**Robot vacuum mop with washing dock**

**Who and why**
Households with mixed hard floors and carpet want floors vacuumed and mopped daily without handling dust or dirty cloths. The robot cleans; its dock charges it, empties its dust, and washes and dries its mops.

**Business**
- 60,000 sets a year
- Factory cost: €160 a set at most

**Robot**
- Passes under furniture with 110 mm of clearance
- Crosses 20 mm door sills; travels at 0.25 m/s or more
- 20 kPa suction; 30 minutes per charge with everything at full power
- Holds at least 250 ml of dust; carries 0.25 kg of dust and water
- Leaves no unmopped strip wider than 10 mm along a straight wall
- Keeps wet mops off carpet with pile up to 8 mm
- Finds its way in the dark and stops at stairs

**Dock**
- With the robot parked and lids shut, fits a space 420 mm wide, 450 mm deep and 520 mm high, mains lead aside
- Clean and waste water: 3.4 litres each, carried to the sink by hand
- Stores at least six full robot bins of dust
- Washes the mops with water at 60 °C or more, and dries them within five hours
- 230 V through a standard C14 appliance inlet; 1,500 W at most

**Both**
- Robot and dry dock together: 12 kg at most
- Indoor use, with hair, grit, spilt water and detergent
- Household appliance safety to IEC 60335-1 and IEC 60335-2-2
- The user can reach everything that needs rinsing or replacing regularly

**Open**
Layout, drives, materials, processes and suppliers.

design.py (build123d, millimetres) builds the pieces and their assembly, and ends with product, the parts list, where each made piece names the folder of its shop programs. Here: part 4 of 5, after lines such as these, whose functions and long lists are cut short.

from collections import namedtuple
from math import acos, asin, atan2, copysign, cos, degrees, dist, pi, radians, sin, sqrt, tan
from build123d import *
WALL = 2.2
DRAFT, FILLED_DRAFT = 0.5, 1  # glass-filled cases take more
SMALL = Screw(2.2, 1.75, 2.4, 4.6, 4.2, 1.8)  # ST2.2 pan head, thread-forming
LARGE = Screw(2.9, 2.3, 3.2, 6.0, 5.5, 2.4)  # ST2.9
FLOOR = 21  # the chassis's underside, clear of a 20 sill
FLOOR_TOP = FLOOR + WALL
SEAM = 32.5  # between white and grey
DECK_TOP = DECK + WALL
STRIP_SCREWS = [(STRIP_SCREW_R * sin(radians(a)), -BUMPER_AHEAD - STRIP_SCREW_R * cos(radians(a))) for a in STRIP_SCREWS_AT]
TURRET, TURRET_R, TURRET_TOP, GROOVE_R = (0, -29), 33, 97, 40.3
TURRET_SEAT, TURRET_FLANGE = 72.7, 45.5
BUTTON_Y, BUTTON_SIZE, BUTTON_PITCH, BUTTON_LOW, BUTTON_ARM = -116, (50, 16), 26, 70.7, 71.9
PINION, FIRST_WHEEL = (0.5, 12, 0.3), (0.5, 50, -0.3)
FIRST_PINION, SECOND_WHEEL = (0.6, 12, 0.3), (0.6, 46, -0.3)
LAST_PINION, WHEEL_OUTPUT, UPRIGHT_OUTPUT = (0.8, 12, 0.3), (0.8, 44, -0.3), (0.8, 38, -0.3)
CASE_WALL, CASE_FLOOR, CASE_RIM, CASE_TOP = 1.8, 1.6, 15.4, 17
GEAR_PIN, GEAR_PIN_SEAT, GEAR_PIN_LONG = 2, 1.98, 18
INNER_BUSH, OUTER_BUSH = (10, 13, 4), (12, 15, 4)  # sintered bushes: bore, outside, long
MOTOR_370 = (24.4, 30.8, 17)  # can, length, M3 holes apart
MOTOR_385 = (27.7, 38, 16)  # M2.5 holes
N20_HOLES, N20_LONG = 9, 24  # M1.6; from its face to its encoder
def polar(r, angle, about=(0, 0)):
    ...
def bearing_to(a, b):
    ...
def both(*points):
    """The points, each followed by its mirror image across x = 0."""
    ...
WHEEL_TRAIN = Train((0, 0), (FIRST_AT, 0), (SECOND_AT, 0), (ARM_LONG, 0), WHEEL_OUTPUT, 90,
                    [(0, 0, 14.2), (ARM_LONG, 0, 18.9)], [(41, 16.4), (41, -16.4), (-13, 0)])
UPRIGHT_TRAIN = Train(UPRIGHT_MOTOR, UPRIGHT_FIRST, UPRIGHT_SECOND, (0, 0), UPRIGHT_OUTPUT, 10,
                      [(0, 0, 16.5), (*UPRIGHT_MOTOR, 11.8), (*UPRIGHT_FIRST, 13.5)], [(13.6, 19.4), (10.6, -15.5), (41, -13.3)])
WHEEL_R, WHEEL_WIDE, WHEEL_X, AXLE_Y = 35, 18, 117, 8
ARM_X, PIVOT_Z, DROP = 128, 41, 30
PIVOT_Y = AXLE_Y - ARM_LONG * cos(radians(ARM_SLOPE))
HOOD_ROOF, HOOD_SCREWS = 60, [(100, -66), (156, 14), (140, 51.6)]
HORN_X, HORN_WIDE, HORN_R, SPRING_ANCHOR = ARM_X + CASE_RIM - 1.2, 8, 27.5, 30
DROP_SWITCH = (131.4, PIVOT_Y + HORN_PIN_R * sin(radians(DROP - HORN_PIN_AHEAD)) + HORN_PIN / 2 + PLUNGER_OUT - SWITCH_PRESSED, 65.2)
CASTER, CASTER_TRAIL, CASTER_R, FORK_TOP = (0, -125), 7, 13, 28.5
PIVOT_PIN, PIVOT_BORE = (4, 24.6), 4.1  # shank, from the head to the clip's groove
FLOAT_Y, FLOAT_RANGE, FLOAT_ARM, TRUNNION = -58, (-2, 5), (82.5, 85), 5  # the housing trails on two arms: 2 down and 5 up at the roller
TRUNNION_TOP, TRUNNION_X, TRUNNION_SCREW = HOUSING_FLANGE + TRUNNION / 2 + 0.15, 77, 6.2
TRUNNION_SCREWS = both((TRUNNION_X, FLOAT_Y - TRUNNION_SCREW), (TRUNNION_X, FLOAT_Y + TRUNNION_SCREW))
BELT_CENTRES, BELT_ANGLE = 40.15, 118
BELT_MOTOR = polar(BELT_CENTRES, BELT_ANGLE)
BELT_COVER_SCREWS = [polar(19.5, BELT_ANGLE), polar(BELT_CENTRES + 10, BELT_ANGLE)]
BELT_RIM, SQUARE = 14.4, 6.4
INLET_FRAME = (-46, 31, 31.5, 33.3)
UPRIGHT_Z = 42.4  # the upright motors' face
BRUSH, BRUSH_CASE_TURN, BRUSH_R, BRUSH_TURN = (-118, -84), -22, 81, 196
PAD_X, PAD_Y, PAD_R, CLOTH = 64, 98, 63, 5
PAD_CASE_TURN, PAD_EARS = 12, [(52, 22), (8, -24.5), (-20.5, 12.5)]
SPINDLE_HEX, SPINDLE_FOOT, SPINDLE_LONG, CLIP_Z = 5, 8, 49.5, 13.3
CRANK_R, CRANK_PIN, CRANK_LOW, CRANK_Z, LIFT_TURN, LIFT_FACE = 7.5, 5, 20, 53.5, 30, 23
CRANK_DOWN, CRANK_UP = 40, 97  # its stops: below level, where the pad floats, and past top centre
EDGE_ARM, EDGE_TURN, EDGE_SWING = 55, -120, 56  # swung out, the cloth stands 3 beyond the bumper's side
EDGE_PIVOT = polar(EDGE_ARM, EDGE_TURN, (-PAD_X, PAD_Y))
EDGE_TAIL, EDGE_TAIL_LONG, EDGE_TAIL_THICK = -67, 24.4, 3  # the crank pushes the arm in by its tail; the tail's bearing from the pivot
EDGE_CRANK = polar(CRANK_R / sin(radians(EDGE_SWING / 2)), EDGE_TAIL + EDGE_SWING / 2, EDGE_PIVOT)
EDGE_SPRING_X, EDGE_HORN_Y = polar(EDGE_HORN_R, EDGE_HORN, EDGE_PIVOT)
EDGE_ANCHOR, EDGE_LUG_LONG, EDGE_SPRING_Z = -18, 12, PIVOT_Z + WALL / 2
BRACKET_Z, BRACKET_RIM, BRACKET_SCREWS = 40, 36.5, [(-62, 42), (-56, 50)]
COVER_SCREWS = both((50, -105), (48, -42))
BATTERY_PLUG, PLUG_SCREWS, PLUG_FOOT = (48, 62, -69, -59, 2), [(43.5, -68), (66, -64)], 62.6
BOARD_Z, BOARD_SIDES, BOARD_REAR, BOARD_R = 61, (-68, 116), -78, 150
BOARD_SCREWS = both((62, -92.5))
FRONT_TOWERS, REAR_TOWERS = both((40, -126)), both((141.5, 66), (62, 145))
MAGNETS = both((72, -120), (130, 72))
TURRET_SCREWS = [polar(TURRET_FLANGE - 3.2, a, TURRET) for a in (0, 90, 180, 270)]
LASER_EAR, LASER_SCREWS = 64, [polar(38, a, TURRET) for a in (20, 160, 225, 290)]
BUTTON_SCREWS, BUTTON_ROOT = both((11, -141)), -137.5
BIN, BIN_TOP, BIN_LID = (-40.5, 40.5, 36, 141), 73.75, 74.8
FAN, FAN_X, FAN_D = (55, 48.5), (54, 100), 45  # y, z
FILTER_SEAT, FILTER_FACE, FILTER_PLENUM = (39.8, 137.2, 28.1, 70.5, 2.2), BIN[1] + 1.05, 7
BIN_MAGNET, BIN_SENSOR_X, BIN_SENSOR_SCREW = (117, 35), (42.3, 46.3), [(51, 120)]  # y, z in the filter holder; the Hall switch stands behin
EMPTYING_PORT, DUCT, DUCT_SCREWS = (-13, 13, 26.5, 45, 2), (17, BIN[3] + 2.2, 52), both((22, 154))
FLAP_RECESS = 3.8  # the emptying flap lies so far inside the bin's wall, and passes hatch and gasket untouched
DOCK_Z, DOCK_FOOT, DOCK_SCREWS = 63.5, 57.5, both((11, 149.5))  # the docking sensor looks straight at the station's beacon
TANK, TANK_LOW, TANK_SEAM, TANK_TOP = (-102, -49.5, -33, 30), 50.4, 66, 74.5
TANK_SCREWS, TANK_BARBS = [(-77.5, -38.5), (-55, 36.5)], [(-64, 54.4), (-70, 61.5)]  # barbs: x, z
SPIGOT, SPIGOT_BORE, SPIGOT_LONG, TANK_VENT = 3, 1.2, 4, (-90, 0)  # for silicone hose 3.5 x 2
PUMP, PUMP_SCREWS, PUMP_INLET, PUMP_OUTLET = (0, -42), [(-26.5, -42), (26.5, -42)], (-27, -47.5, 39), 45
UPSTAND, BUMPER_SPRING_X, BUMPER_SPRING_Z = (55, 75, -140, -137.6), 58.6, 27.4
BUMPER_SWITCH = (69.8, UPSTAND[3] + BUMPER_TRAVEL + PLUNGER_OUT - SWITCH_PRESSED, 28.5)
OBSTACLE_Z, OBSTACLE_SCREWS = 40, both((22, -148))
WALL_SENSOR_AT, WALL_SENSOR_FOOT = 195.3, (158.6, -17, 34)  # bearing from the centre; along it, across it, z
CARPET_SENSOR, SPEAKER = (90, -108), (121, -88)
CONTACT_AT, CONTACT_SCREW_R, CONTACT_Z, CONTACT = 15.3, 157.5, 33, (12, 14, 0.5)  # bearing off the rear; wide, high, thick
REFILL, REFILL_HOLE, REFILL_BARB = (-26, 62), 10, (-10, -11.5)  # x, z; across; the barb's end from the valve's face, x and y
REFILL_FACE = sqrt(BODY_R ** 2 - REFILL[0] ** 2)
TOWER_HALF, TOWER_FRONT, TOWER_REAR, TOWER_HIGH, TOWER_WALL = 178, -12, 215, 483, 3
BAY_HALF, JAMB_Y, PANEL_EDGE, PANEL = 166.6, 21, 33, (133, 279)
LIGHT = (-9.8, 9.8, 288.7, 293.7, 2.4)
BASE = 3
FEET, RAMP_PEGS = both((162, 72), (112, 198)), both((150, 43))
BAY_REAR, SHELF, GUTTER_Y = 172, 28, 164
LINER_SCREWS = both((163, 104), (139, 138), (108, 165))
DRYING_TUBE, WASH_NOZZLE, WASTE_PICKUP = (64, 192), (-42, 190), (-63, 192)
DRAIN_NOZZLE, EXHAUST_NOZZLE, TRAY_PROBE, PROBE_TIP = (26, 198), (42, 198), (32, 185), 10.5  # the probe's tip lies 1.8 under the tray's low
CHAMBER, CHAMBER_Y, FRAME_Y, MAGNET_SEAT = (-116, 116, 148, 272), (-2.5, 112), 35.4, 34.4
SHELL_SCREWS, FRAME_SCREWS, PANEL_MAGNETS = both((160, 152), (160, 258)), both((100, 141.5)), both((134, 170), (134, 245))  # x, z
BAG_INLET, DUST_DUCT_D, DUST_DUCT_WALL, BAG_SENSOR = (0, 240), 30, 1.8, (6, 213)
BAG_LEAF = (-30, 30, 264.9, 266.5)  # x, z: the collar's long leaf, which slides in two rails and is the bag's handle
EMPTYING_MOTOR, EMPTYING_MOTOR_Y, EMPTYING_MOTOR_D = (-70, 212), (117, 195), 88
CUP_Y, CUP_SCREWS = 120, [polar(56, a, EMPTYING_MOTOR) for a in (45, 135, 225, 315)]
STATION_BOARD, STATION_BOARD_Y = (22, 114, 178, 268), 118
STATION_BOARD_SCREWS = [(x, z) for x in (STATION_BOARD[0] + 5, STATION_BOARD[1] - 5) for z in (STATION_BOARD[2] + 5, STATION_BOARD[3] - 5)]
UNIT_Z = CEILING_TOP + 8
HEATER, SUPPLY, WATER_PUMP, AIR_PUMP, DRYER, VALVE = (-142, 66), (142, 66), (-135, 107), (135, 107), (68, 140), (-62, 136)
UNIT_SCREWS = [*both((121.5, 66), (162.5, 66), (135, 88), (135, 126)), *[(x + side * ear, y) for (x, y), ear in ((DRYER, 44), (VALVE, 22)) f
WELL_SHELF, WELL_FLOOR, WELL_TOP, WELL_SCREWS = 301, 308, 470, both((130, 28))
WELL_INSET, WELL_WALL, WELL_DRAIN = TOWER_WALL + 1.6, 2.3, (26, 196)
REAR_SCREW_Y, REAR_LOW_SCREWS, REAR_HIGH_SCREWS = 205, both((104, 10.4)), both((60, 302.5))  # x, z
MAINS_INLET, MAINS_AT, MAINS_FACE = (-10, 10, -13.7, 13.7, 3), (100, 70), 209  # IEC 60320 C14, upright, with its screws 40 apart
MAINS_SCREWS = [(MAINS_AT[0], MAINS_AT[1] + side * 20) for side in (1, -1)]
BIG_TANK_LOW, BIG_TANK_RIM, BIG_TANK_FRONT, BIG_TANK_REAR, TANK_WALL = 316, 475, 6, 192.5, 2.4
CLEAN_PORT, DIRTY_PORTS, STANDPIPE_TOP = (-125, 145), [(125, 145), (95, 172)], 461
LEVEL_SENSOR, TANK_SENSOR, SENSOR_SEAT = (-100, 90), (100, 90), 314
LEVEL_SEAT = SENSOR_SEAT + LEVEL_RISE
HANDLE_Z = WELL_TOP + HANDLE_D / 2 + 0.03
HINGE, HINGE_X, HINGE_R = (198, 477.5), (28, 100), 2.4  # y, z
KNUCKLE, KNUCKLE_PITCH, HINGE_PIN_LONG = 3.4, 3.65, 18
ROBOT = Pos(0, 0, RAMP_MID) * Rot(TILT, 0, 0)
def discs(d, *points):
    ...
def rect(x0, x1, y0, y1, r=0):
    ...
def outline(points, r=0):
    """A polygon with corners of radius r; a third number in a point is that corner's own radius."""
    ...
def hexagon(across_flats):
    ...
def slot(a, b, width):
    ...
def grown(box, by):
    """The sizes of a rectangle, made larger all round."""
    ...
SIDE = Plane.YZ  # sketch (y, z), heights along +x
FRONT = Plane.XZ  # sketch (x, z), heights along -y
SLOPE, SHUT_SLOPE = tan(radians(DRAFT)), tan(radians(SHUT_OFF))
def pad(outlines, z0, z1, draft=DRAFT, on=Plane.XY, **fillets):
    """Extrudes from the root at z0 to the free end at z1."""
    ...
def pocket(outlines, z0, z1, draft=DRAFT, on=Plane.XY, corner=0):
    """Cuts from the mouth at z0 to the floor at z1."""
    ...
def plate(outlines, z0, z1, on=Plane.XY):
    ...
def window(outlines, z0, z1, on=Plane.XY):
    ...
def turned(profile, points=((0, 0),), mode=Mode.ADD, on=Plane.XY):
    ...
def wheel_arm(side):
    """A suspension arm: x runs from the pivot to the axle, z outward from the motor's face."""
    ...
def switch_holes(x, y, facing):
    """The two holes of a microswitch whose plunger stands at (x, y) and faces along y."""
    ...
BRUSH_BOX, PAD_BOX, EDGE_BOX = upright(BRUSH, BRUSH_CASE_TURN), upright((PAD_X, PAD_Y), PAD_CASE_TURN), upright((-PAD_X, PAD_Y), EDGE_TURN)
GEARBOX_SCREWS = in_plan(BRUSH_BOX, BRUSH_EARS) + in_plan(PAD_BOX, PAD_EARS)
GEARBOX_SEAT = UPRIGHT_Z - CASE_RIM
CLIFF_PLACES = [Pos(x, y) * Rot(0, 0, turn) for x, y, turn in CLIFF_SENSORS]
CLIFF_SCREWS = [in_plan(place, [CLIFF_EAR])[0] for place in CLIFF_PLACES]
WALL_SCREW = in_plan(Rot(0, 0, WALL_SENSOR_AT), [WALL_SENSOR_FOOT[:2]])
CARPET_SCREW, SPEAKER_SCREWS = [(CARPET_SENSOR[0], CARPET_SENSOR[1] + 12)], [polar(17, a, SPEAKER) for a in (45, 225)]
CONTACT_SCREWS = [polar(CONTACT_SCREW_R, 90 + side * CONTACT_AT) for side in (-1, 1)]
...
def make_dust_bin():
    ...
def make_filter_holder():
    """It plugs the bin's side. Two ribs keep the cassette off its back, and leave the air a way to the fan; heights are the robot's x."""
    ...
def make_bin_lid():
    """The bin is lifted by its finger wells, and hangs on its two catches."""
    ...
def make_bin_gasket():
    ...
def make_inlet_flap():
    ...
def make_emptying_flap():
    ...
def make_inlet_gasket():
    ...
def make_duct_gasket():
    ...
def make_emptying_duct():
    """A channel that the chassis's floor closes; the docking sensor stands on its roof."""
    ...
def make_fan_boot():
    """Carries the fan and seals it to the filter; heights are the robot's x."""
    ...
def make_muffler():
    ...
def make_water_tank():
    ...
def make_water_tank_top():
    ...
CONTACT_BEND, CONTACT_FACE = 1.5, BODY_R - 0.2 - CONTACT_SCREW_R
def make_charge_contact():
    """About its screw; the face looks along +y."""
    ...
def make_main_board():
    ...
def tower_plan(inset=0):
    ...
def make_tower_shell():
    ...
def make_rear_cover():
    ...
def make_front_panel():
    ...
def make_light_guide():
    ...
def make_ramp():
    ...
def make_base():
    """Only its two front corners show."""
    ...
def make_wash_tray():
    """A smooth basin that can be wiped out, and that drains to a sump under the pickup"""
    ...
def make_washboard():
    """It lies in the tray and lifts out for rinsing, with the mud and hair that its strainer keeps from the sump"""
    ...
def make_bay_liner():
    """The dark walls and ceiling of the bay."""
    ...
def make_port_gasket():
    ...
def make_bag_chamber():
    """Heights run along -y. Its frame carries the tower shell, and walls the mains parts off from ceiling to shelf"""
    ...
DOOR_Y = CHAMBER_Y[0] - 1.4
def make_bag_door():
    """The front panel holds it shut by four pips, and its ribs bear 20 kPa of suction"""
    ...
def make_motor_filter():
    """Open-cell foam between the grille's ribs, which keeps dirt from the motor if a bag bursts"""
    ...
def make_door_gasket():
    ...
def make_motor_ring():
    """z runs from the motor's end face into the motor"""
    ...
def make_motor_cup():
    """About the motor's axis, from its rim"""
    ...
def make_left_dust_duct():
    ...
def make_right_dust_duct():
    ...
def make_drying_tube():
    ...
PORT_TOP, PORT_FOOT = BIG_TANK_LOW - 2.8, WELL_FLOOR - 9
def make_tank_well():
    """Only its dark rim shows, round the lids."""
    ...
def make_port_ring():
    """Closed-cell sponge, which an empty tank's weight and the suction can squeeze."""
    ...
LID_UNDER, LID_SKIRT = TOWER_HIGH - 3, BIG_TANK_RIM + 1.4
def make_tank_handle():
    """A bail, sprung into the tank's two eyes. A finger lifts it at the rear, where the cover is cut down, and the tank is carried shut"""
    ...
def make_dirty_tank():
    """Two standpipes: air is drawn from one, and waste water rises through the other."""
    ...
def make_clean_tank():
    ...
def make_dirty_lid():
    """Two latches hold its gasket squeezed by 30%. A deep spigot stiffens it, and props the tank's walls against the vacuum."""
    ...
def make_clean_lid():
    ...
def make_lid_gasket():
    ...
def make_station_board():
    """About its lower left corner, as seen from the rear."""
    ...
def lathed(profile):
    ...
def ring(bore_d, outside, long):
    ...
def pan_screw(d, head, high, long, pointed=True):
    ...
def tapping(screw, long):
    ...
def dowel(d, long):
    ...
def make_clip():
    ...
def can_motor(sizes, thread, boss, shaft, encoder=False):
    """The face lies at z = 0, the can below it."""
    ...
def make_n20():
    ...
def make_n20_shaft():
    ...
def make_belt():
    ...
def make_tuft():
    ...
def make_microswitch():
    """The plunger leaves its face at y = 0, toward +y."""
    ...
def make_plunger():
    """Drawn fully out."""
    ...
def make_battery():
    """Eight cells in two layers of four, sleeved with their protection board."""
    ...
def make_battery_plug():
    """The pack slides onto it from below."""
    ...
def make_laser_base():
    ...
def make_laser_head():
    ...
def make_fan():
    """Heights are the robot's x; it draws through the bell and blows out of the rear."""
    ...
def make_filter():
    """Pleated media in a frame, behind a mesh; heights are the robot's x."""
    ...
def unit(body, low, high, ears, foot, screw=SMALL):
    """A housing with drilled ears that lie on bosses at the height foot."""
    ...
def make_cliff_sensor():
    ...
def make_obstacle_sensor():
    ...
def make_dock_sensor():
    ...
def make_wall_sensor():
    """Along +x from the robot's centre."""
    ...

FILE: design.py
def make_carpet_sensor():
    with BuildPart() as part:
        unit(discs(16, CARPET_SENSOR), FLOOR, LOW_FOOT + 4, CARPET_SCREW, LOW_FOOT)
    return part.part


def make_bin_sensor():
    y, z = BIN_MAGNET
    with BuildPart() as part:
        unit(rect(*BIN_SENSOR_X, y - 5, y + 5, 0.5), FLOOR_TOP + 0.2, z + 4, [], 0)
        plate([slot((x, v), (x - 5, v), 4) + discs(5.2, (x, v)) - discs(SMALL.clear, (x, v)) for x, v in BIN_SENSOR_SCREW], LOW_FOOT, LOW_FOOT + 1.6)
    return part.part


def make_speaker():
    with BuildPart() as part:
        unit(discs(28, SPEAKER), FLOOR_TOP + 0.5, LOW_FOOT + 1.6, SPEAKER_SCREWS, LOW_FOOT)
        plate(discs(16, SPEAKER), LOW_FOOT, LOW_FOOT + 6)
    return part.part


def make_dosing_pump():
    x, y = PUMP
    with BuildPart() as part:
        unit(rect(x - 22, x - 6, y - 7.5, y + 7.5, 3), FLOOR_TOP + 0.6, PUMP_OUTLET - 4, [], 0)
        plate(discs(15, (y, 33)), x - 6, x + 22, SIDE)
        plate(slot(*PUMP_SCREWS, 5.2) - discs(SMALL.clear, *PUMP_SCREWS), LOW_FOOT, LOW_FOOT + 1.6)
        plate(discs(SPIGOT, (x - 18, y), (x - 10, y)), PUMP_OUTLET - 4, PUMP_OUTLET)  # an outlet for each pad
        plate(discs(SPIGOT, PUMP_INLET[1:]), x - 19, PUMP_INLET[0], SIDE)
    return part.part


def make_refill_valve():
    """Its funnel draws the nozzle in from 2.5 off centre, and its bore seals round it over 5 of travel."""
    r, (across, along) = REFILL_HOLE / 2 - 0.03, REFILL_BARB
    with BuildPart() as part:
        turned([(x, REFILL_FACE + y) for x, y in ((0, -14), (4, -14), (4, -5.2), (6.5, -5.2), (6.5, -4), (r, -4), (r, -0.3), (4.3, -0.3), (1.8, -3), (1.8, -12.5), (0, -12.5))])
        plate(discs(SPIGOT, (0, REFILL_FACE + along)), -3, across, SIDE)
        window(discs(SPIGOT_BORE, (0, REFILL_FACE + along)), 0, across, SIDE)
    return part.part


def make_refill_nozzle():
    tip = REFILL_FACE - 9
    return lathed([(1, tip), (1.4, tip), (2, tip + 1), (2, REFILL_FACE), (2.3, BAY_REAR - 1.2), (5.5, BAY_REAR - 1.2), (5.5, BAY_REAR), (3.97, BAY_REAR), (3.97, BAY_REAR + 4), (2.4, BAY_REAR + 4), (2.4, BAY_REAR + 11), (1, BAY_REAR + 11)])


def make_spring_pin():
    tip = (CONTACT_SCREW_R + CONTACT_FACE) * cos(radians(CONTACT_AT)) + 0.11
    return lathed([(0, tip), (2, tip, 1.9), (2, tip + 4), (3, tip + 4), (3, BAY_REAR - 1), (5, BAY_REAR - 1), (5, BAY_REAR), (3, BAY_REAR), (3, BAY_REAR + 6.5), (1, BAY_REAR + 6.5), (1, BAY_REAR + 9), (0, BAY_REAR + 9)])


def make_thin_nut():
    with BuildPart() as part:
        plate(hexagon(10) - discs(6), 0, 3.2)
    return part.part


def make_beacon():
    with BuildPart() as part:
        plate(rect(-12.9, 12.9, DOCK_Z - 4.9, DOCK_Z + 4.9, 2), -BAY_REAR, -BAY_REAR - 2.25, FRONT)
        plate(rect(-16, 16, DOCK_Z - 8, DOCK_Z + 8, 2), -BAY_REAR - 2.25, -BAY_REAR - 8, FRONT)
    return part.part


def make_well_seal():
    """Closes the gap round the tank well's rim, so that spilt water runs into the well and down its drain."""
    with BuildPart() as part:
        pad(tower_plan(WELL_INSET - 2.4), WELL_TOP, WELL_TOP - 8)
        pocket(tower_plan(WELL_INSET - 0.02), WELL_TOP, WELL_TOP - 8)
    return part.part


def make_status_light():
    back = -TOWER_FRONT - TOWER_WALL - 1.3
    with BuildPart() as part:
        plate(rect(*grown(LIGHT, 1.5)), back, back - 3, FRONT)
    return part.part


def make_mains_inlet():
    """z runs outward from the back of its flange."""
    with BuildPart() as part:
        plate(rect(-11.2, 11.2, -25, 25, 4) - discs(LARGE.clear, (0, 20), (0, -20)), 0, 3)
        plate(rect(*MAINS_INLET), 0, -16)
        window(outline([(-8, -12), (4, -12), (8, -8), (8, 8), (4, 12), (-8, 12)]), 3, -13)
        plate([rect(x - 2, x + 2, y - 1, y + 1) for x, y in ((-2, -7), (-2, 7), (2, 0))], 1, -22)
    return part.part


def make_emptying_motor():
    """z runs from its inlet to its exhaust."""
    r, long = EMPTYING_MOTOR_D / 2, EMPTYING_MOTOR_Y[1] - EMPTYING_MOTOR_Y[0]
    with BuildPart() as part:
        turned([(0, 8), (15, 8), (17, 0), (r, 0), (r, 26), (r - 9, 28), (r - 9, long - 11), (r, long - 9), (r, long), (0, long)])
        window(discs(9, *[polar(22, a) for a in range(0, 360, 45)]), long - 8, long)
    return part.part


def make_heater():
    with BuildPart() as part:
        unit(rect(-15, 15, -16, 16, 6), UNIT_Z, UNIT_Z + 96, [(-20.5, 0), (20.5, 0)], UNIT_Z, LARGE)
        plate(discs(5, (-6, 0), (6, 0)), UNIT_Z + 96, UNIT_Z + 106)
    return part.part


def make_supply():
    with BuildPart() as part:
        unit(rect(-15, 15, -16, 16, 2), UNIT_Z, UNIT_Z + 104, [(-20.5, 0), (20.5, 0)], UNIT_Z, LARGE)
    return part.part


def make_pump():
    with BuildPart() as part:
        unit(discs(24.4), UNIT_Z, UNIT_Z + 32, [(0, -19), (0, 19)], UNIT_Z, LARGE)
        plate(discs(27), UNIT_Z + 32, UNIT_Z + 58)
        plate(discs(5, (-6, 0), (6, 0)), UNIT_Z + 58, UNIT_Z + 66)
    return part.part


def make_water_valve():
    """One coil opens the way to the wash nozzle, the other that to the robot's tank; without current both are shut."""
    with BuildPart() as part:
        unit(rect(-17, 17, -8, 8, 2), UNIT_Z, UNIT_Z + 16, [(-22, 0), (22, 0)], UNIT_Z, LARGE)
        plate(discs(5, *[(x, UNIT_Z + 8) for x in (-10, 0, 10)]), -8, -16, FRONT)
        plate(discs(15, (-8, UNIT_Z + 8), (8, UNIT_Z + 8)), 8, 21, FRONT)
    return part.part


def make_dryer():
    """A blower with a PTC heater in its nose, which blows down the drying tube."""
    nose = (DRYING_TUBE[0] - DRYER[0], DRYING_TUBE[1] - DRYER[1])
    with BuildPart() as part:
        unit(rect(-38, 38, -22, 24, 18), UNIT_Z, UNIT_Z + 28, [(-44, 0), (44, 0)], UNIT_Z, LARGE)
        plate(slot((nose[0], 10), nose, 28), UNIT_Z + 2.05, UNIT_Z + 28)
        plate(discs(22, nose), UNIT_Z + 2.05, UNIT_Z - 7)
        window(discs(34, (0, -1)), UNIT_Z + 24, UNIT_Z + 28)
        window(discs(19, nose), UNIT_Z - 7, UNIT_Z + 10)
    return part.part


def make_dust_bag():
    room, r = grown(CHAMBER, -10), DUST_DUCT_D / 2
    front, rear = -CHAMBER_Y[0] - 12, -CHAMBER_Y[1] + 9
    with BuildPart() as part:
        plate(rect(*room, 26), front, rear, FRONT)
        fillet(part.faces().filter_by(Axis.Y).edges(), 10)
        add(offset(part.part, -0.8, mode=Mode.PRIVATE), mode=Mode.SUBTRACT)
        plate(rect(BAG_INLET[0] - 30, BAG_INLET[0] + 30, BAG_INLET[1] - 34, BAG_INLET[1] + 20, 5), rear + 0.4, rear - 1.6, FRONT)  # collar
        plate(rect(-24, 24, BAG_INLET[1], BAG_LEAF[3]), rear + 0.4, rear - 1.6, FRONT)
        plate(rect(*BAG_LEAF[:2], -front, -rear + 1.6, 4) - discs(20, (0, -front + 16)), *BAG_LEAF[2:])
        window(discs(2 * r - 0.7, BAG_INLET), rear + 2, rear - 2, FRONT)
    return part.part


def make_float_valve():
    """Caps the air standpipe, and shuts it when the tank is full."""
    return lathed([(5.92, -6), (9, -6), (9, 12, 1.5), (0, 12), (0, 10), (4, 10), (4, 0), (5.92, 0)])


def make_waste_valve():
    """Caps the waste standpipe: water comes in, but none runs back when the tank is carried."""
    return lathed([(5.92, -6), (7.5, -6), (7.5, 2), (2, 12), (0, 12), (0, 11), (1.4, 11), (4.4, 3), (4.4, 0), (5.92, 0)])


def make_tray_probe():
    with BuildPart() as part:
        turned([(0, SHELF), (4.02, SHELF), (4.02, SHELF + WALL), (6, SHELF + WALL), (6, SHELF + 8), (0, SHELF + 8)])
        plate(discs(1.6, (-2.6, 0), (2.6, 0)), SHELF, PROBE_TIP)
    return part.part


def make_tank_valve():
    return lathed([(3, 0), (6, 0), (6, 5), (7.5, 5), (7.5, 7), (5, 7), (5, 16), (0, 16), (0, 4), (2, 4), (2, 12), (3, 12)])


# ---- Placing ----------------------------------------------------------------------------------------
FLIP = Rot(180, 0, 0)
ALONG_Y = Rot(-90, 0, 0)  # z to +y
GEARBOXES = [(wheel_arm(1), WHEEL_TRAIN, 0), (wheel_arm(-1), WHEEL_TRAIN, 0), (BRUSH_BOX, UPRIGHT_TRAIN, BRUSH_CASE_TURN - BRUSH_TURN),
             (PAD_BOX, UPRIGHT_TRAIN, 0), (EDGE_BOX, UPRIGHT_TRAIN, 0)]  # place, train, angle of the output
WHEEL_BOXES, PAD_BOXES = [box for box, _, _ in GEARBOXES[:2]], [PAD_BOX, EDGE_BOX]

PADS = [Pos(PAD_X, PAD_Y) * Rot(0, 0, PAD_CASE_TURN), Pos(-PAD_X, PAD_Y) * Rot(0, 0, EDGE_TURN)]
LIFT_MOTORS = [box * Plane((*polar(LIFT_FACE, LIFT_TURN), UPRIGHT_Z - CRANK_Z), x_dir=LIFT_PLANE.x_dir, z_dir=-LIFT_PLANE.z_dir).location for box in PAD_BOXES]
EDGE_MOTOR = Pos(*EDGE_CRANK, BRACKET_Z + 2) * Rot(0, 0, BRACKET_TURN) * FLIP
EDGE_SHAFT = Pos(*EDGE_CRANK, BRACKET_Z + 2) * Rot(0, 0, EDGE_TAIL - 90) * FLIP
CRANKS = [*[place * Rot(0, 0, -CRANK_LOW) for place in LIFT_MOTORS], EDGE_SHAFT]
ROLLER, BELT = ROLLER_AXIS.location, BELT_PLANE.location
ROLLER_MOTOR = BELT * Pos(*BELT_MOTOR) * Rot(0, 0, BELT_ANGLE + 90)
SWITCHES = [Pos(*p) * Rot(0, 0, 180) for p in both(DROP_SWITCH, BUMPER_SWITCH)]
WHEEL_SPRINGS = [(x, PIVOT_Y + HORN_WIDE / 2, PIVOT_Z + HORN_R) for x in (HORN_X, -HORN_X)]
BUMPER_SPRINGS = both((BUMPER_SPRING_X, UPSTAND[3], BUMPER_SPRING_Z))


def gear_places(box, train, output_angle):
    """Motor pinion, first, second and output gear, each turned to mesh with the next."""
    def meshed(at, teeth, mate_at, mate_teeth, mate_angle):
        line = bearing_to(mate_at, at)
        return line + 180 - (mate_angle - line) * mate_teeth / teeth + 180 / teeth

    second = meshed(train.second, LAST_PINION[1], train.output, train.gear[1], output_angle)
    first = meshed(train.first, FIRST_PINION[1], train.second, SECOND_WHEEL[1], second)
    pinion = meshed(train.motor, PINION[1], train.first, FIRST_WHEEL[1], first)
    return [box * Pos(*at) * Rot(0, 0, angle) for at, angle in zip(train[:4], (pinion, first, second, output_angle))]


PINIONS, FIRSTS, SECONDS, OUTPUTS = zip(*[gear_places(*gearbox) for gearbox in GEARBOXES])
MOTORS = [box * Pos(*train.motor) * Rot(0, 0, train.motor_holes + turn) for (box, train, _), turn in zip(GEARBOXES, (0, 0, 180, 0, 180))]


def from_above(points, z):
    return [Pos(*p, z) for p in points]


def from_below(points, z):
    return [Pos(*p, z) * FLIP for p in points]


def from_front(points, y):
    return [Pos(x, y, z) * Rot(90, 0, 0) for x, z in points]


def from_rear(points, y):
    return [Pos(x, y, z) * ALONG_Y for x, z in points]


def on_bin_wall(y, lean):
    return Pos(0, y, BIN_TOP) * Rot(lean, 0, 0) * Pos(0, 0, -BIN_TOP) * FRONT.location


def aboard(places, piece):
    return [ROBOT * place * piece for place in places]


def placed(places, piece):
    return [place * piece for place in places]


def at(*where):
    """A point of the robot, or the origin of a place in it, as it stands on the ramp."""
    return tuple(round(v, 3) for v in (ROBOT * (where[0] if len(where) == 1 else Pos(*where))).position)


def way(*where):
    """A direction in the robot, or the z axis of a place in it."""
    return tuple(round(v, 6) for v in (Plane(ROBOT * where[0]).z_dir if len(where) == 1 else Plane(ROBOT).from_local_coords(where) - ROBOT.position))


def back(direction):
    return tuple(-v for v in direction)


def copies(name, first, last=None):
    """Name-1 to Name-first, or Name-first to Name-last."""
    return [f"{name}-{k}" for k in (range(first, last + 1) if last else range(1, first + 1))]


def share(name, k, each):
    """The copies that belong to the k-th of several like units."""
    return copies(name, each * (k - 1) + 1, each * k)


if __name__ == "__main__":
    small_6, small_9, large_9, large_13 = tapping(SMALL, 6.5), tapping(SMALL, 9.5), tapping(LARGE, 9.5), tapping(LARGE, 13)
    n20, n20_shaft, magnet, pump, port_ring = make_n20(), make_n20_shaft(), lathed([(0, 0), (4, 0), (4, 2), (0, 2)]), make_pump(), make_port_ring()
    flat_sensor, small_magnet = lathed([(0, 0), (12, 0), (12, 5), (0, 5)]), lathed([(0, 0), (3, 0), (3, 3), (0, 3)])
    shaft_370, clip = lathed([(0, -MOTOR_370[1]), (1, -MOTOR_370[1]), (1, 5.4), (0, 5.4)]), make_clip()
    assembly = Compound(children=[
        # station
        Location() * make_base(),  # Base-1
        *placed(from_above(FEET, BASE), lathed([(0, 0), (10, 0), (8.4, -BASE), (0, -BASE)])),  # Foot
        Location() * make_ramp(),  # Ramp-1
        Location() * make_wash_tray(),  # Wash tray-1
        Location() * make_washboard(),  # Washboard-1
        Location() * make_bay_liner(),  # Bay liner-1
        *placed(from_below(LINER_SCREWS, BASE), large_9),  # Liner screw
        ROBOT * Pos(0, BAY_REAR - 0.03) * FRONT.location * make_port_gasket(),  # Port gasket-1
        *aboard(from_rear(CHARGING_PINS, 0), make_spring_pin()),  # Charging pin
        *aboard(from_rear(CHARGING_PINS, BAY_REAR + WALL), make_thin_nut()),  # Pin nut
        *aboard(from_rear([REFILL], 0), make_refill_nozzle()),  # Refill nozzle
        ROBOT * make_beacon(),  # Beacon-1
        Pos(*TRAY_PROBE) * make_tray_probe(),  # Tray probe-1
        Location() * make_bag_chamber(),  # Bag chamber-1
        *placed(from_front(FRAME_SCREWS, FRAME_Y), large_9),  # Frame screw
        Location() * make_dust_bag(),  # Dust bag-1
        *placed(from_front([BAG_SENSOR], CHAMBER_Y[1]), lathed([(0, -5), (6, -5), (6, 0), (4.02, 0), (4.02, 4), (0, 4)])),  # Bag sensor
        *placed(from_front([EMPTYING_MOTOR], CHAMBER_Y[1] - 2.42), make_motor_filter()),  # Motor filter
        Location() * make_bag_door(),  # Bag door-1
        Pos(0, DOOR_Y + 2.02) * FRONT.location * make_door_gasket(),  # Door gasket-1
        *placed(from_rear([EMPTYING_MOTOR], EMPTYING_MOTOR_Y[0]), make_emptying_motor()),  # Emptying motor
        *placed(from_rear([EMPTYING_MOTOR], EMPTYING_MOTOR_Y[0]) + from_front([EMPTYING_MOTOR], EMPTYING_MOTOR_Y[1]), make_motor_ring()),  # Motor ring
        *placed(from_rear([EMPTYING_MOTOR], CUP_Y), make_motor_cup()),  # Motor cup
        *placed(from_rear(CUP_SCREWS, CUP_Y + WALL), large_9),  # Cup screw
        Location() * make_left_dust_duct(),  # Left dust duct-1
        Location() * make_right_dust_duct(),  # Right dust duct-1
        Plane((STATION_BOARD[1], STATION_BOARD_Y, STATION_BOARD[2]), x_dir=(-1, 0, 0), z_dir=(0, 1, 0)).location * make_station_board(),  # Station board-1
        *placed(from_rear(STATION_BOARD_SCREWS, STATION_BOARD_Y + 1.6), small_6),  # Station board screw
        Pos(*HEATER) * make_heater(),  # Water heater-1
        Pos(*SUPPLY) * make_supply(),  # Power supply-1
        Pos(*WATER_PUMP) * pump,  # Water pump-1
        Pos(*AIR_PUMP) * pump,  # Air pump-1
        Pos(*VALVE) * make_water_valve(),  # Water valve-1
        Pos(*DRYER) * make_dryer(),  # Dryer-1
        Pos(*DRYING_TUBE) * make_drying_tube(),  # Drying tube-1
        *placed(from_above(UNIT_SCREWS, UNIT_Z + 1.6), large_9),  # Unit screw
        Location() * make_tower_shell(),  # Tower shell-1
        *placed(from_front(SHELL_SCREWS, PANEL_EDGE), large_9),  # Tower screw
        Location() * make_light_guide(),  # Light guide-1
        Location() * make_status_light(),  # Status light-1
        Location() * make_tank_well(),  # Tank well-1
        Location() * make_well_seal(),  # Well seal-1
        *placed(from_below(WELL_SCREWS, WELL_SHELF - 2.2), large_9),  # Well screw
        *placed(from_above([CLEAN_PORT, *DIRTY_PORTS], PORT_TOP), port_ring),  # Port ring
        *placed(from_below([LEVEL_SENSOR], LEVEL_SEAT - 0.05), flat_sensor),  # Level sensor
        *placed(from_below([TANK_SENSOR], SENSOR_SEAT - 0.05), flat_sensor),  # Tank sensor
        Location() * make_rear_cover(),  # Rear cover-1
        *placed(from_rear(REAR_LOW_SCREWS + REAR_HIGH_SCREWS, REAR_SCREW_Y + WALL), large_9),  # Rear screw
        *placed(from_rear([MAINS_AT], MAINS_FACE), make_mains_inlet()),  # Mains inlet
        *placed(from_rear(MAINS_SCREWS, MAINS_FACE + 3), large_9),  # Inlet screw
        Location() * make_front_panel(),  # Front panel-1
        *placed(from_front(PANEL_MAGNETS, MAGNET_SEAT) + from_front(PANEL_MAGNETS, MAGNET_SEAT - 2.05), magnet),  # Panel magnet
        Location() * make_clean_tank(),  # Clean tank-1
        Pos(*CLEAN_PORT, BIG_TANK_LOW) * make_tank_valve(),  # Tank valve-1
        Location() * make_dirty_tank(),  # Dirty tank-1
        Pos(*DIRTY_PORTS[0], STANDPIPE_TOP) * make_float_valve(),  # Float valve-1
        Pos(*DIRTY_PORTS[1], STANDPIPE_TOP) * make_waste_valve(),  # Waste valve-1
        Pos(*TANK_SENSOR, BIG_TANK_LOW + 0.2) * magnet,  # Tank magnet-1
        Location() * make_clean_lid(),  # Clean lid-1
        Location() * make_dirty_lid(),  # Dirty lid-1
        *placed([Pos(0, 0, LID_SKIRT - 0.02) * Rot(0, 180, 0), Pos(0, 0, LID_SKIRT - 2.02)], make_lid_gasket()),  # Lid gasket
        *placed([Pos(side * x - HINGE_PIN_LONG / 2, *HINGE) * Rot(0, 90, 0) for side in (-1, 1) for x in HINGE_X], dowel(2, HINGE_PIN_LONG)),  # Hinge pin
        *placed([Pos(0, 0, HANDLE_Z) * Rot(0, turn, 0) for turn in (180, 0)], make_tank_handle()),  # Tank handle
        # robot: chassis and covers
        ROBOT * make_chassis(),  # Chassis-1
        ROBOT * make_upper_shell(),  # Upper shell-1
        *aboard(from_below(FRONT_TOWERS + REAR_TOWERS, BOARD_Z - WALL), large_13),  # Shell screw
        ROBOT * make_top_lid(),  # Top lid-1
        *aboard(from_above(MAGNETS, DECK_TOP - 4.1) + from_above(MAGNETS, DECK_TOP - 1.95), magnet),  # Lid magnet
        ROBOT * Pos(*TURRET) * make_turret_cap(),  # Turret cap-1
        *aboard(from_above(TURRET_SCREWS, TURRET_SEAT + 2), small_6),  # Turret screw
        ROBOT * Pos(*TURRET) * make_laser_base(),  # Laser base-1
        ROBOT * Pos(*TURRET) * make_laser_head(),  # Laser head-1
        *aboard(from_below(LASER_SCREWS, LASER_EAR - 2), small_6),  # Laser screw
        ROBOT * make_button_strip(),  # Button strip-1
        *aboard(from_below(BUTTON_SCREWS, BUTTON_LOW), small_6),  # Button screw
        ROBOT * make_bumper(),  # Bumper-1
        ROBOT * make_bumper_strip(),  # Bumper strip-1
        *aboard(from_below(STRIP_SCREWS, SEAM - 1.8), small_9),  # Strip screw
        ROBOT * make_front_window(),  # Front window-1
        ROBOT * make_side_window(),  # Side window-1
        ROBOT * make_rear_window(),  # Rear window-1
        *aboard([Pos(*p) * ALONG_Y for p in BUMPER_SPRINGS], make_bumper_spring()),  # Bumper spring
        ROBOT * make_battery(),  # Battery-1
        ROBOT * make_battery_plug(),  # Battery plug-1
        *aboard(from_above(PLUG_SCREWS, PLUG_FOOT + 1.6), small_6),  # Plug screw
        ROBOT * make_battery_cover(),  # Battery cover-1
        *aboard(from_below(COVER_SCREWS, FLOOR - 2), large_9),  # Cover screw
        # five gearboxes: left wheel, right wheel, side brush, left pad, right pad
        ROBOT * WHEEL_BOXES[0] * make_left_wheel_case(),  # Left wheel case-1
        ROBOT * WHEEL_BOXES[1] * make_right_wheel_case(),  # Right wheel case-1
        ROBOT * BRUSH_BOX * make_brush_case(),  # Brush case-1
        ROBOT * PAD_BOX * make_pad_case(),  # Pad case-1
        ROBOT * EDGE_BOX * make_edge_arm(),  # Edge arm-1
        *aboard(WHEEL_BOXES, make_wheel_cover()),  # Wheel cover
        *aboard([BRUSH_BOX, *PAD_BOXES], make_gear_cover()),  # Gear cover
        *aboard([box * place for box, train, _ in GEARBOXES for place in from_above(train.screws, CASE_TOP)], small_9),  # Gearbox screw
        *aboard(MOTORS[:2], can_motor(MOTOR_370, 3, 6.4, 2, encoder=True)),  # Wheel motor
        *aboard(MOTORS[2:], can_motor(MOTOR_370, 3, 6.4, 2)),  # Upright motor
        *aboard(PINIONS[:2], shaft_370),  # Wheel rotor
        *aboard(PINIONS[2:], shaft_370),  # Upright rotor
        *aboard([box * place for box, train, _ in GEARBOXES for place in from_above(motor_holes(train), CASE_FLOOR)], pan_screw(3, 5.6, 2.4, 5, False)),  # Motor screw
        *aboard(PINIONS, make_motor_pinion()),  # Motor pinion
        *aboard(FIRSTS, make_first_gear()),  # First gear
        *aboard(SECONDS, make_second_gear()),  # Second gear
        *aboard(OUTPUTS[:2], make_wheel_gear()),  # Wheel gear
        ROBOT * OUTPUTS[2] * make_brush_gear(),  # Brush gear-1
        *aboard(OUTPUTS[3:], make_pad_gear()),  # Pad gear
        *aboard([box * place for box, train, _ in GEARBOXES for place in from_above([train.first, train.second], -1)], dowel(GEAR_PIN, GEAR_PIN_LONG)),  # Gear pin
        *aboard([place * Pos(0, 0, CASE_FLOOR - INNER_BUSH[2]) for place in OUTPUTS], ring(*INNER_BUSH)),  # Inner bush
        *aboard([place * Pos(0, 0, CASE_RIM) for place in OUTPUTS], ring(*OUTER_BUSH)),  # Outer bush
        *aboard([*[place * Pos(0, 0, INNER_END - HEX_LONG - WALL) * FLIP for place in OUTPUTS[:2]], OUTPUTS[2] * Pos(0, 0, OUTER_END + HEX_LONG + WALL)], large_9),  # Hub screw
        *aboard(from_below(GEARBOX_SCREWS, GEARBOX_SEAT - WALL), large_9),  # Mounting screw
        # wheels and caster
        *aboard([place * Pos(0, 0, WHEEL_X - ARM_X) for place in OUTPUTS[:2]], make_wheel()),  # Wheel
        *aboard([place * Pos(0, 0, WHEEL_X - ARM_X) for place in OUTPUTS[:2]], make_tyre()),  # Tyre
        ROBOT * make_left_hood(),  # Left hood-1
        ROBOT * make_right_hood(),  # Right hood-1
        *aboard(from_above(both(*HOOD_SCREWS), PIVOT_Z + WALL), large_9),  # Hood screw
        *aboard([Pos(*p) * ALONG_Y for p in WHEEL_SPRINGS], make_wheel_spring()),  # Wheel spring
        *aboard(SWITCHES, make_microswitch()),  # Microswitch
        *aboard(SWITCHES, make_plunger()),  # Switch plunger
        *aboard([place * hole for place in SWITCHES for hole in from_above(switch_holes(0, 0, 1), 5.8)], tapping(SMALL, 13)),  # Switch screw
        ROBOT * Pos(*CASTER) * make_caster_fork(),  # Caster fork-1
        ROBOT * Pos(CASTER[0], CASTER[1] + CASTER_TRAIL, CASTER_R) * Rot(0, 90, 0) * make_caster_roller(),  # Caster roller-1
        ROBOT * Pos(-11, CASTER[1] + CASTER_TRAIL, CASTER_R) * Rot(0, 90, 0) * dowel(3, 22),  # Caster axle-1
        *aboard([Pos(*CASTER, FORK_TOP), Pos(*EDGE_PIVOT, FLOOR)], make_pivot_pin()),  # Pivot pin
        *aboard([Pos(*CASTER, FORK_TOP + PIVOT_PIN[1] + 0.02), Pos(*EDGE_PIVOT, FLOOR + PIVOT_PIN[1] + 0.02)], clip),  # Pivot clip
        # side brush, pads and edge arm
        ROBOT * Pos(*BRUSH) * Rot(0, 0, BRUSH_TURN) * make_side_brush(),  # Side brush-1
        *aboard([Pos(*BRUSH) * Rot(0, 0, BRUSH_TURN + turn) for turn in (0, 90)], make_tuft()),  # Bristle tuft
        *aboard([place * Pos(0, 0, SPINDLE_FOOT) for place in PADS], make_spindle()),  # Spindle
        *aboard([place * Pos(0, 0, CLIP_Z - 0.02) for place in PADS], clip),  # Spindle clip
        *aboard([place * Pos(0, 0, CLIP_Z + 0.6) for place in PADS], make_pad_spring()),  # Pad spring
        *aboard(PADS, make_lift_flange()),  # Lift flange
        *aboard([place * Pos(0, 0, SPINDLE_TOP + 2) for place in PADS], pan_screw(3, 5.6, 2.4, 6, False)),  # Flange screw
        *aboard(PADS, make_pad_disc()),  # Pad disc
        *aboard([place * Pos(0, 0, CLOTH) for place in PADS], small_magnet),  # Pad magnet
        *aboard(PADS, make_pad_cloth()),  # Pad cloth
        *aboard([*LIFT_MOTORS, EDGE_MOTOR], n20),  # Gearmotor
        *aboard(CRANKS, n20_shaft),  # Gearmotor shaft
        *aboard([place * hole for place, thick in zip([*LIFT_MOTORS, EDGE_MOTOR], (1.9, 1.9, 2)) for hole in from_above(both((N20_HOLES / 2, 0)), thick)], pan_screw(1.6, 3.2, 1.3, 4, False)),  # Gearmotor screw
        *aboard(CRANKS, make_lift_crank()),  # Lift crank
        ROBOT * Pos(EDGE_SPRING_X, EDGE_ANCHOR, EDGE_SPRING_Z) * ALONG_Y * make_edge_spring(),  # Edge spring-1
        ROBOT * make_motor_bracket(),  # Motor bracket-1
        *aboard(from_above(BRACKET_SCREWS, BRACKET_Z + 2), small_9),  # Bracket screw
        # roller
        ROBOT * make_roller_housing(),  # Roller housing-1
        *aboard(from_above(both((TRUNNION_X, FLOAT_Y)), TRUNNION_TOP), make_trunnion_cap()),  # Trunnion cap
        *aboard(from_above(TRUNNION_SCREWS, TRUNNION_TOP + 1.8), small_6),  # Housing screw
        ROBOT * BELT * make_belt_case(),  # Belt case-1
        *aboard([BELT * place for place in from_above(BELT_EARS, 2)], large_9),  # Belt case screw
        ROBOT * BELT * make_belt_cover(),  # Belt cover-1
        *aboard([BELT * place for place in from_above(BELT_COVER_SCREWS, BELT_RIM + 1.6)], small_6),  # Belt cover screw
        ROBOT * ROLLER_MOTOR * can_motor(MOTOR_385, 2.5, 10, 2.3),  # Roller motor-1
        ROBOT * ROLLER_MOTOR * lathed([(0, -MOTOR_385[1]), (1.15, -MOTOR_385[1]), (1.15, 13.6), (0, 13.6)]),  # Roller rotor-1
        *aboard([BELT * place for place in from_above(BELT_MOTOR_HOLES, 2)], pan_screw(2.5, 5, 2.1, 5, False)),  # Roller motor screw
        ROBOT * ROLLER_MOTOR * make_motor_pulley(),  # Motor pulley-1
        ROBOT * BELT * make_roller_pulley(),  # Roller pulley-1
        ROBOT * BELT * make_belt(),  # Belt-1
        ROBOT * BELT * Pos(0, 0, 1) * ring(12, 14.9, 5),  # Drive bearing inner-1
        ROBOT * BELT * Pos(0, 0, 1) * ring(15, 21, 5),  # Drive bearing outer-1
        ROBOT * ROLLER * make_roller_tube(),  # Roller tube-1
        ROBOT * ROLLER * make_roller_sleeve(),  # Roller sleeve-1
        ROBOT * ROLLER * make_drive_plug(),  # Drive plug-1
        ROBOT * ROLLER * make_idle_plug(),  # Idle plug-1
        ROBOT * ROLLER * Pos(0, 0, CAP_ENDS[1] - 5) * ring(4, 5.6, 4),  # Idle bearing inner-1
        ROBOT * ROLLER * Pos(0, 0, CAP_ENDS[1] - 5) * ring(5.7, 9, 4),  # Idle bearing outer-1
        ROBOT * ROLLER * make_bearing_cap(),  # Bearing cap-1
        ROBOT * make_roller_guard(),  # Roller guard-1
        ROBOT * make_roller_lip(),  # Roller lip-1
        # dust and water
        ROBOT * make_inlet_bellows(),  # Inlet bellows-1
        ROBOT * make_inlet_frame(),  # Inlet frame-1
        ROBOT * Pos(0, INLET_FRAME[3] + 4.03) * FRONT.location * make_inlet_gasket(),  # Inlet gasket-1
        ROBOT * make_dust_bin(),  # Dust bin-1
        ROBOT * make_bin_lid(),  # Bin lid-1
        ROBOT * Pos(0, 0, BIN_LID - 1.52) * make_bin_gasket(),  # Bin gasket-1
        ROBOT * on_bin_wall(BIN[2] + 2.83, DRAFT) * make_inlet_flap(),  # Inlet flap-1
        ROBOT * on_bin_wall(BIN[3] - FLAP_RECESS + (BIN_TOP - FLOOR_TOP) * SLOPE + 2.03, -DRAFT) * make_emptying_flap(),  # Emptying flap-1
        ROBOT * make_filter_holder(),  # Filter holder-1
        ROBOT * SIDE.location * Pos(*BIN_MAGNET, FILTER_FACE - 3.1) * small_magnet,  # Bin magnet-1
        ROBOT * make_filter(),  # Filter-1
        ROBOT * SIDE.location * Pos(*FAN) * make_fan_boot(),  # Fan boot-1
        ROBOT * SIDE.location * Pos(*FAN) * make_fan(),  # Fan-1
        ROBOT * Pos(113, 58, FLOOR_TOP + 0.03) * SIDE.location * make_muffler(),  # Muffler-1
        ROBOT * make_emptying_duct(),  # Emptying duct-1
        *aboard(from_above(DUCT_SCREWS, FLOOR_TOP + 1.6), small_6),  # Duct screw
        ROBOT * Pos(0, DUCT[1] - 0.03) * FRONT.location * make_duct_gasket(),  # Duct gasket-1
        ROBOT * make_water_tank(),  # Water tank-1
        ROBOT * make_water_tank_top(),  # Water tank top-1
        *aboard(from_above(TANK_SCREWS, TANK_SEAM), small_6),  # Tank screw

        ROBOT * Pos(*TANK_VENT, TANK_TOP) * lathed([(0, 0), (4, 0), (4, 0.3), (0, 0.3)]),  # Tank vent-1
        ROBOT * make_dosing_pump(),  # Dosing pump-1
        *aboard(from_rear([REFILL], 0), make_refill_valve()),  # Refill valve
        # electrics
        ROBOT * Pos(0, 0, BOARD_Z) * make_main_board(),  # Main board-1
        *aboard(from_above(BOARD_SCREWS, BOARD_Z + 1.6), small_6),  # Board screw
        *aboard(CLIFF_PLACES, make_cliff_sensor()),  # Cliff sensor
        ROBOT * make_obstacle_sensor(),  # Obstacle sensor-1
        ROBOT * make_dock_sensor(),  # Dock sensor-1
        *aboard(from_above(DOCK_SCREWS, DOCK_FOOT + 1.6), small_6),  # Dock screw
        ROBOT * Rot(0, 0, WALL_SENSOR_AT) * make_wall_sensor(),  # Wall sensor-1
        ROBOT * make_carpet_sensor(),  # Carpet sensor-1
        ROBOT * make_bin_sensor(),  # Bin sensor-1
        ROBOT * make_speaker(),  # Speaker-1
        *aboard(from_above(CLIFF_SCREWS + CARPET_SCREW + SPEAKER_SCREWS + PUMP_SCREWS + BIN_SENSOR_SCREW, LOW_FOOT + 1.6) + from_above(OBSTACLE_SCREWS, OBSTACLE_Z + 1.6) + from_above(WALL_SCREW, WALL_SENSOR_FOOT[2] + 1.6), small_6),  # Sensor screw
        *aboard([Pos(*p, CONTACT_Z) * Rot(0, 0, side * CONTACT_AT) for p, side in zip(CONTACT_SCREWS, (-1, 1))], make_charge_contact()),  # Charge contact
        *aboard(from_above(CONTACT_SCREWS, CONTACT_Z + CONTACT[2]), small_6),  # Contact screw
    ])

    # ---- Pieces ---------------------------------------------------------------------------------------
    WHITE, GREY, DARK, BLACK = "white plastic", "#c4c4c4 plastic", "#3c3c3e plastic", "black plastic"
    MADE = [("ABS", WHITE, "Upper shell, Top lid, Turret cap, Front panel, Ramp, Clean lid, Dirty lid"),
            ("ABS V0", WHITE, "Tower shell, Rear cover"),
            ("PC-ABS", WHITE, "Bumper"),
            ("ABS", GREY, "Bumper strip, Bag door, Pad disc"),
            ("ABS", DARK, "Chassis, Battery cover, Left hood, Right hood, Roller housing, Roller guard, Belt cover, Bearing cap, Emptying duct, Base, Tank well, Left dust duct, Right dust duct, Roller tube, Drive plug, Idle plug"),
            ("ABS", DARK, "Inlet frame, Filter holder"),
            ("PC-ABS V0", DARK, "Bay liner, Motor cup, Drying tube"),
            ("PC-ABS V0", GREY, "Bag chamber"),
            ("ABS", "clear", "Dust bin, Bin lid"),
            ("PC", "#d6d6d6 plastic", "Button strip, Light guide"),
            ("PC", "#262628 plastic", "Front window, Rear window"),
            ("PC", "#a8a8aa plastic", "Side window"),
            ("PA6-GF30", BLACK, "Left wheel case, Right wheel case, Wheel cover, Brush case, Pad case, Edge arm, Gear cover, Belt case, Motor bracket, Caster fork, Lift crank"),
            ("acetal (POM)", WHITE, "First gear, Wheel gear, Brush gear, Pad gear, Lift flange, Roller pulley, Motor pulley"),
            ("acetal (POM)", DARK, "Wheel, Caster roller, Trunnion cap"),
            ("PA6", "#e8e0c8 plastic", "Motor pinion, Second gear"),
            ("PP", GREY, "Wash tray, Washboard, Dirty tank"),
            ("PP", "#e4ecf0 plastic", "Clean tank, Water tank, Water tank top"),
            ("TPU", "black rubber", "Tyre"),
            ("TPU", "#77777a rubber", "Side brush"),
            ("rubber EPDM", "#77777a rubber", "Roller sleeve, Inlet flap, Emptying flap, Motor ring, Roller lip, Inlet bellows"),
            ("silicone", "#9a9a9c rubber", "Fan boot"),
            ("foam", "black rubber", "Inlet gasket, Duct gasket, Port gasket, Door gasket, Lid gasket, Bin gasket, Port ring, Muffler, Motor filter"),
            ("felt", "#d0d4d8 felt", "Pad cloth"),
            ("stainless steel 430", "stainless steel", "Spindle"),  # ferritic, for the pad's magnet
            ("stainless steel 304", "stainless steel", "Pad spring, Tank handle"),
            ("cold-heading steel C10C", "zinc steel", "Pivot pin"),
            ("spring steel", "steel", "Wheel spring, Bumper spring, Edge spring"),
            ("phosphor bronze", "nickel", "Charge contact"),
            ("FR4", "green", "Main board, Station board")]
    STANDARD = {"TAPPING 2.2x6.5": "Station board screw, Turret screw, Laser screw, Button screw, Belt cover screw, Duct screw, Tank screw, Board screw, Sensor screw, Contact screw, Plug screw, Housing screw, Dock screw",
                "TAPPING 2.2x9.5": "Strip screw, Gearbox screw, Bracket screw", "TAPPING 2.2x13": "Switch screw",
                "TAPPING 2.9x9.5": "Liner screw, Frame screw, Cup screw, Unit screw, Tower screw, Well screw, Rear screw, Inlet screw, Cover screw, Hub screw, Mounting screw, Hood screw, Belt case screw",
                "TAPPING 2.9x13": "Shell screw", "ISO7045 M3x5": "Motor screw", "ISO7045 M3x6": "Flange screw", "ISO7045 M2.5x5": "Roller motor screw", "ISO7045 M1.6x4": "Gearmotor screw",
                "ISO2338 2x18": "Gear pin", "ISO4035 M6": "Pin nut", "DIN6799 3.2": "Pivot clip, Spindle clip", "FOOT 20x3": "Foot",
                "MAGNET 8x2": "Lid magnet, Panel magnet, Tank magnet", "MAGNET 6x3": "Pad magnet, Bin magnet",
                "BEARING 6801": "Drive bearing inner, Drive bearing outer", "BEARING 684": "Idle bearing inner, Idle bearing outer"}  # the bearings are sealed, and the machine screws have a locking patch
    WHEEL_MOTOR, UPRIGHT_MOTOR_NAME = "370 DC motor 14.4 V 5 W 4700 rpm with Hall encoder and knurled shaft", "370 DC motor 14.4 V 7 W 9000 rpm with PTC protector and knurled shaft"
    ROLLER_MOTOR_NAME, GEARMOTOR = "385 DC motor 14.4 V 8 W 3600 rpm with PTC protector and knurled shaft", "N20 geared DC motor 12 V 298:1 with Hall encoder"
    LASER, SWITCH = "360 degree laser distance sensor 5 V with belt motor and encoder", "subminiature microswitch 30 V 0.1 A with long overtravel"
    UNITS = {"Wheel motor": (WHEEL_MOTOR, "steel", "steel", 54), "Wheel rotor": (WHEEL_MOTOR, "steel", "steel", 0.9),  # name, material, finish, grams
             "Upright motor": (UPRIGHT_MOTOR_NAME, "steel", "steel", 50), "Upright rotor": (UPRIGHT_MOTOR_NAME, "steel", "steel", 0.9),
             "Roller motor": (ROLLER_MOTOR_NAME, "steel", "steel", 76), "Roller rotor": (ROLLER_MOTOR_NAME, "steel", "steel", 1.7),
             "Gearmotor": (GEARMOTOR, "steel", "brass", 10.5), "Gearmotor shaft": (GEARMOTOR, "steel", "steel", 0.5),
             "Laser base": (LASER, "ABS", BLACK, 95), "Laser head": (LASER, "ABS", BLACK, 45),
             "Microswitch": (SWITCH, "PA6", BLACK, 0.6), "Switch plunger": (SWITCH, "acetal (POM)", "#c0281e plastic", 0.05),
             "Inner bush": ("sintered bronze bush 10 x 13 x 4", "sintered bronze", "bronze", 1.5), "Outer bush": ("sintered bronze bush 12 x 15 x 4", "sintered bronze", "bronze", 1.7),
             "Belt": ("GT2 toothed belt 128 x 5", "rubber", "black rubber", 1), "Bristle tuft": ("nylon bristle tuft 3 x 43", "PA6", "#77777a plastic", 0.3),
             "Battery": ("lithium-ion battery pack 4S2P 18650 14.4 V 5200 mAh with protection board, fuse and thermistor", "PVC", "#2f6fc0 plastic", 400),
             "Battery plug": ("3-blade battery connector 15 A", "PA6", BLACK, 3), "Tank vent": ("weldable vent membrane 8 mm", "PP", WHITE, 0.02),
             "Hinge pin": ("ISO 8742 stainless centre-grooved pin 2 x 18", "stainless steel 304", "stainless steel", 0.4), "Caster axle": ("ISO 2338 stainless parallel pin 3 m6 x 22", "stainless steel 304", "stainless steel", 1.2),
             "Fan": ("brushless suction fan 14.4 V 80 W 20 kPa with driver", "PA6-GF30", BLACK, 125), "Filter": ("E11 pleated filter cassette 95 x 40 x 10 with mesh prefilter", "PP", WHITE, 14),
             "Dosing pump": ("two-channel peristaltic pump 5 V 0.5 W with gearmotor", "PA6", WHITE, 22), "Refill valve": ("duckbill check valve with funnel and sealing sleeve for a 4 mm spigot", "rubber EPDM", "#77777a rubber", 1),
             "Cliff sensor": ("infrared cliff sensor 3.3 V", "PC", BLACK, 2), "Obstacle sensor": ("line-laser obstacle sensor 5 V", "PC", BLACK, 18),
             "Wall sensor": ("infrared wall distance sensor 3.3 V", "PC", BLACK, 4), "Carpet sensor": ("ultrasonic carpet sensor 5 V 300 kHz", "ABS", BLACK, 4),
             "Speaker": ("speaker 28 mm 8 ohm 1 W", "ABS", BLACK, 8), "Dock sensor": ("infrared docking transceiver 3.3 V with two 38 kHz receivers and an emitter", "PC", BLACK, 3),
             "Charging pin": ("spring-loaded charging contact 20 V 3 A, 0.8 N, 4 mm stroke, M6 body", "brass C360", "gold", 3), "Refill nozzle": ("panel nozzle 4 mm with hose barb", "ABS", GREY, 1),
             "Beacon": ("infrared docking beacon 5 V with left and right beams and a 38 kHz receiver", "PC", BLACK, 4), "Status light": ("LED light bar 5 V 20 mA", "PC", WHITE, 1),
             "Level sensor": ("capacitive water level sensor 5 V", "ABS", BLACK, 4), "Mains inlet": ("IEC 60320 C14 flange inlet 250 V 10 A", "PA6", BLACK, 9),
             "Emptying motor": ("vacuum motor 230 V 900 W with thermal cut-out", "steel", "zinc steel", 950),
             "Water heater": ("flow heater 230 V 1200 W with thermostat and thermal fuse, in an insulated case", "PPS-GF40", BLACK, 210),
             "Power supply": ("enclosed power supply 230 V to 20 V 4.5 A with fuse", "PC V0", BLACK, 190),
             "Water pump": ("diaphragm water pump 20 V 4 W 0.35 l/min with 0.3 bar bypass", "PA6", WHITE, 70), "Air pump": ("diaphragm vacuum pump 20 V 5 W with vacuum switch and 8 kPa relief valve", "PA6", WHITE, 70),
             "Water valve": ("twin solenoid valve 20 V 2 W for hot water, both ways normally closed", "PPS-GF40", BLACK, 44),
             "Dryer": ("blower 20 V 2 W with PTC heater 20 V 35 W, thermostat and thermal fuse", "PBT-GF30", BLACK, 110),
             "Dust bag": ("nonwoven dust bag 3 litres with self-closing collar and pull leaf", "fabric", "white fabric", 30), "Tank valve": ("spring-shut poppet valve 12 mm for a tank outlet", "PP", WHITE, 2),
             "Float valve": ("float shut-off valve 12 mm with splash membrane", "PP", WHITE, 3), "Waste valve": ("duckbill check valve 12 mm in a weldable holder", "PP", WHITE, 2),
             "Tray probe": ("two-electrode water level probe 5 V", "ABS", WHITE, 4), "Tank sensor": ("Hall proximity switch 5 V", "ABS", BLACK, 4), "Bag sensor": ("reflective infrared sensor 5 V", "PC", BLACK, 1),
             "Bin sensor": ("omnipolar Hall proximity switch 3.3 V", "ABS", BLACK, 1),
             "Well seal": ("self-adhesive closed-cell foam tape 8 x 2.4", "foam", "black rubber", 3)}
    pieces = {name: {"folder": name.lower().replace(" ", "_"), "material": material, "finish": finish} for material, finish, names in MADE for name in names.split(", ")}
    pieces |= {name: {"bought": size} for size, names in STANDARD.items() for name in names.split(", ")}
    pieces |= {name: dict(zip(("bought", "material", "finish", "grams"), facts)) for name, facts in UNITS.items()}
    for name, holes, d, pitch, deep in (("Wheel motor", MOTOR_370[2], 3, 0.5, 4), ("Upright motor", MOTOR_370[2], 3, 0.5, 4), ("Roller motor", MOTOR_385[2], 2.5, 0.45, 4), ("Gearmotor", N20_HOLES, 1.6, 0.35, 2.4)):
        pieces[name]["threads"] = [{"male": False, "d": d, "pitch": pitch, "from": (x, 0, 0), "to": (x, 0, -deep)} for x in (holes / 2, -holes / 2)]
    pieces["Charging pin"]["threads"] = [{"male": True, "d": 6, "pitch": 1, "from": (0, 0, BAY_REAR), "to": (0, 0, BAY_REAR + 6.5)}]
    pieces["Tank handle"]["flexible"] = True

    # ---- Bodies, joints and drives ------------------------------------------------------------------
    UP, DOWN, AHEAD, ASTERN, LEFT, RIGHT = way(0, 0, 1), way(0, 0, -1), way(0, -1, 0), way(0, 1, 0), (1, 0, 0), (-1, 0, 0)
    SIDES, CRANK_RANGE = ("left", "right"), (CRANK_LOW - CRANK_DOWN, CRANK_LOW + CRANK_UP)
    Gearbox = namedtuple("Gearbox", "joint carrier case cover motor rotor output")
    GEARBOX_PARTS = [Gearbox("left wheel", "left suspension", "Left wheel case-1", "Wheel cover-1", "Wheel motor-1", "Wheel rotor-1", "Wheel gear-1"),
                     Gearbox("right wheel", "right suspension", "Right wheel case-1", "Wheel cover-2", "Wheel motor-2", "Wheel rotor-2", "Wheel gear-2"),
                     Gearbox("side brush", "robot", "Brush case-1", "Gear cover-1", "Upright motor-1", "Upright rotor-1", "Brush gear-1"),
                     Gearbox("left pad", "robot", "Pad case-1", "Gear cover-2", "Upright motor-2", "Upright rotor-2", "Pad gear-1"),
                     Gearbox("right pad", "edge arm", "Edge arm-1", "Gear cover-3", "Upright motor-3", "Upright rotor-3", "Pad gear-2")]
    RATINGS = [(0.35, 0.9, 480), (0.35, 0.9, 480), (0.1, 0.3, 900), (0.25, 0.7, 1080), (0.25, 0.7, 1080)]  # N m rated and peak, degrees a second
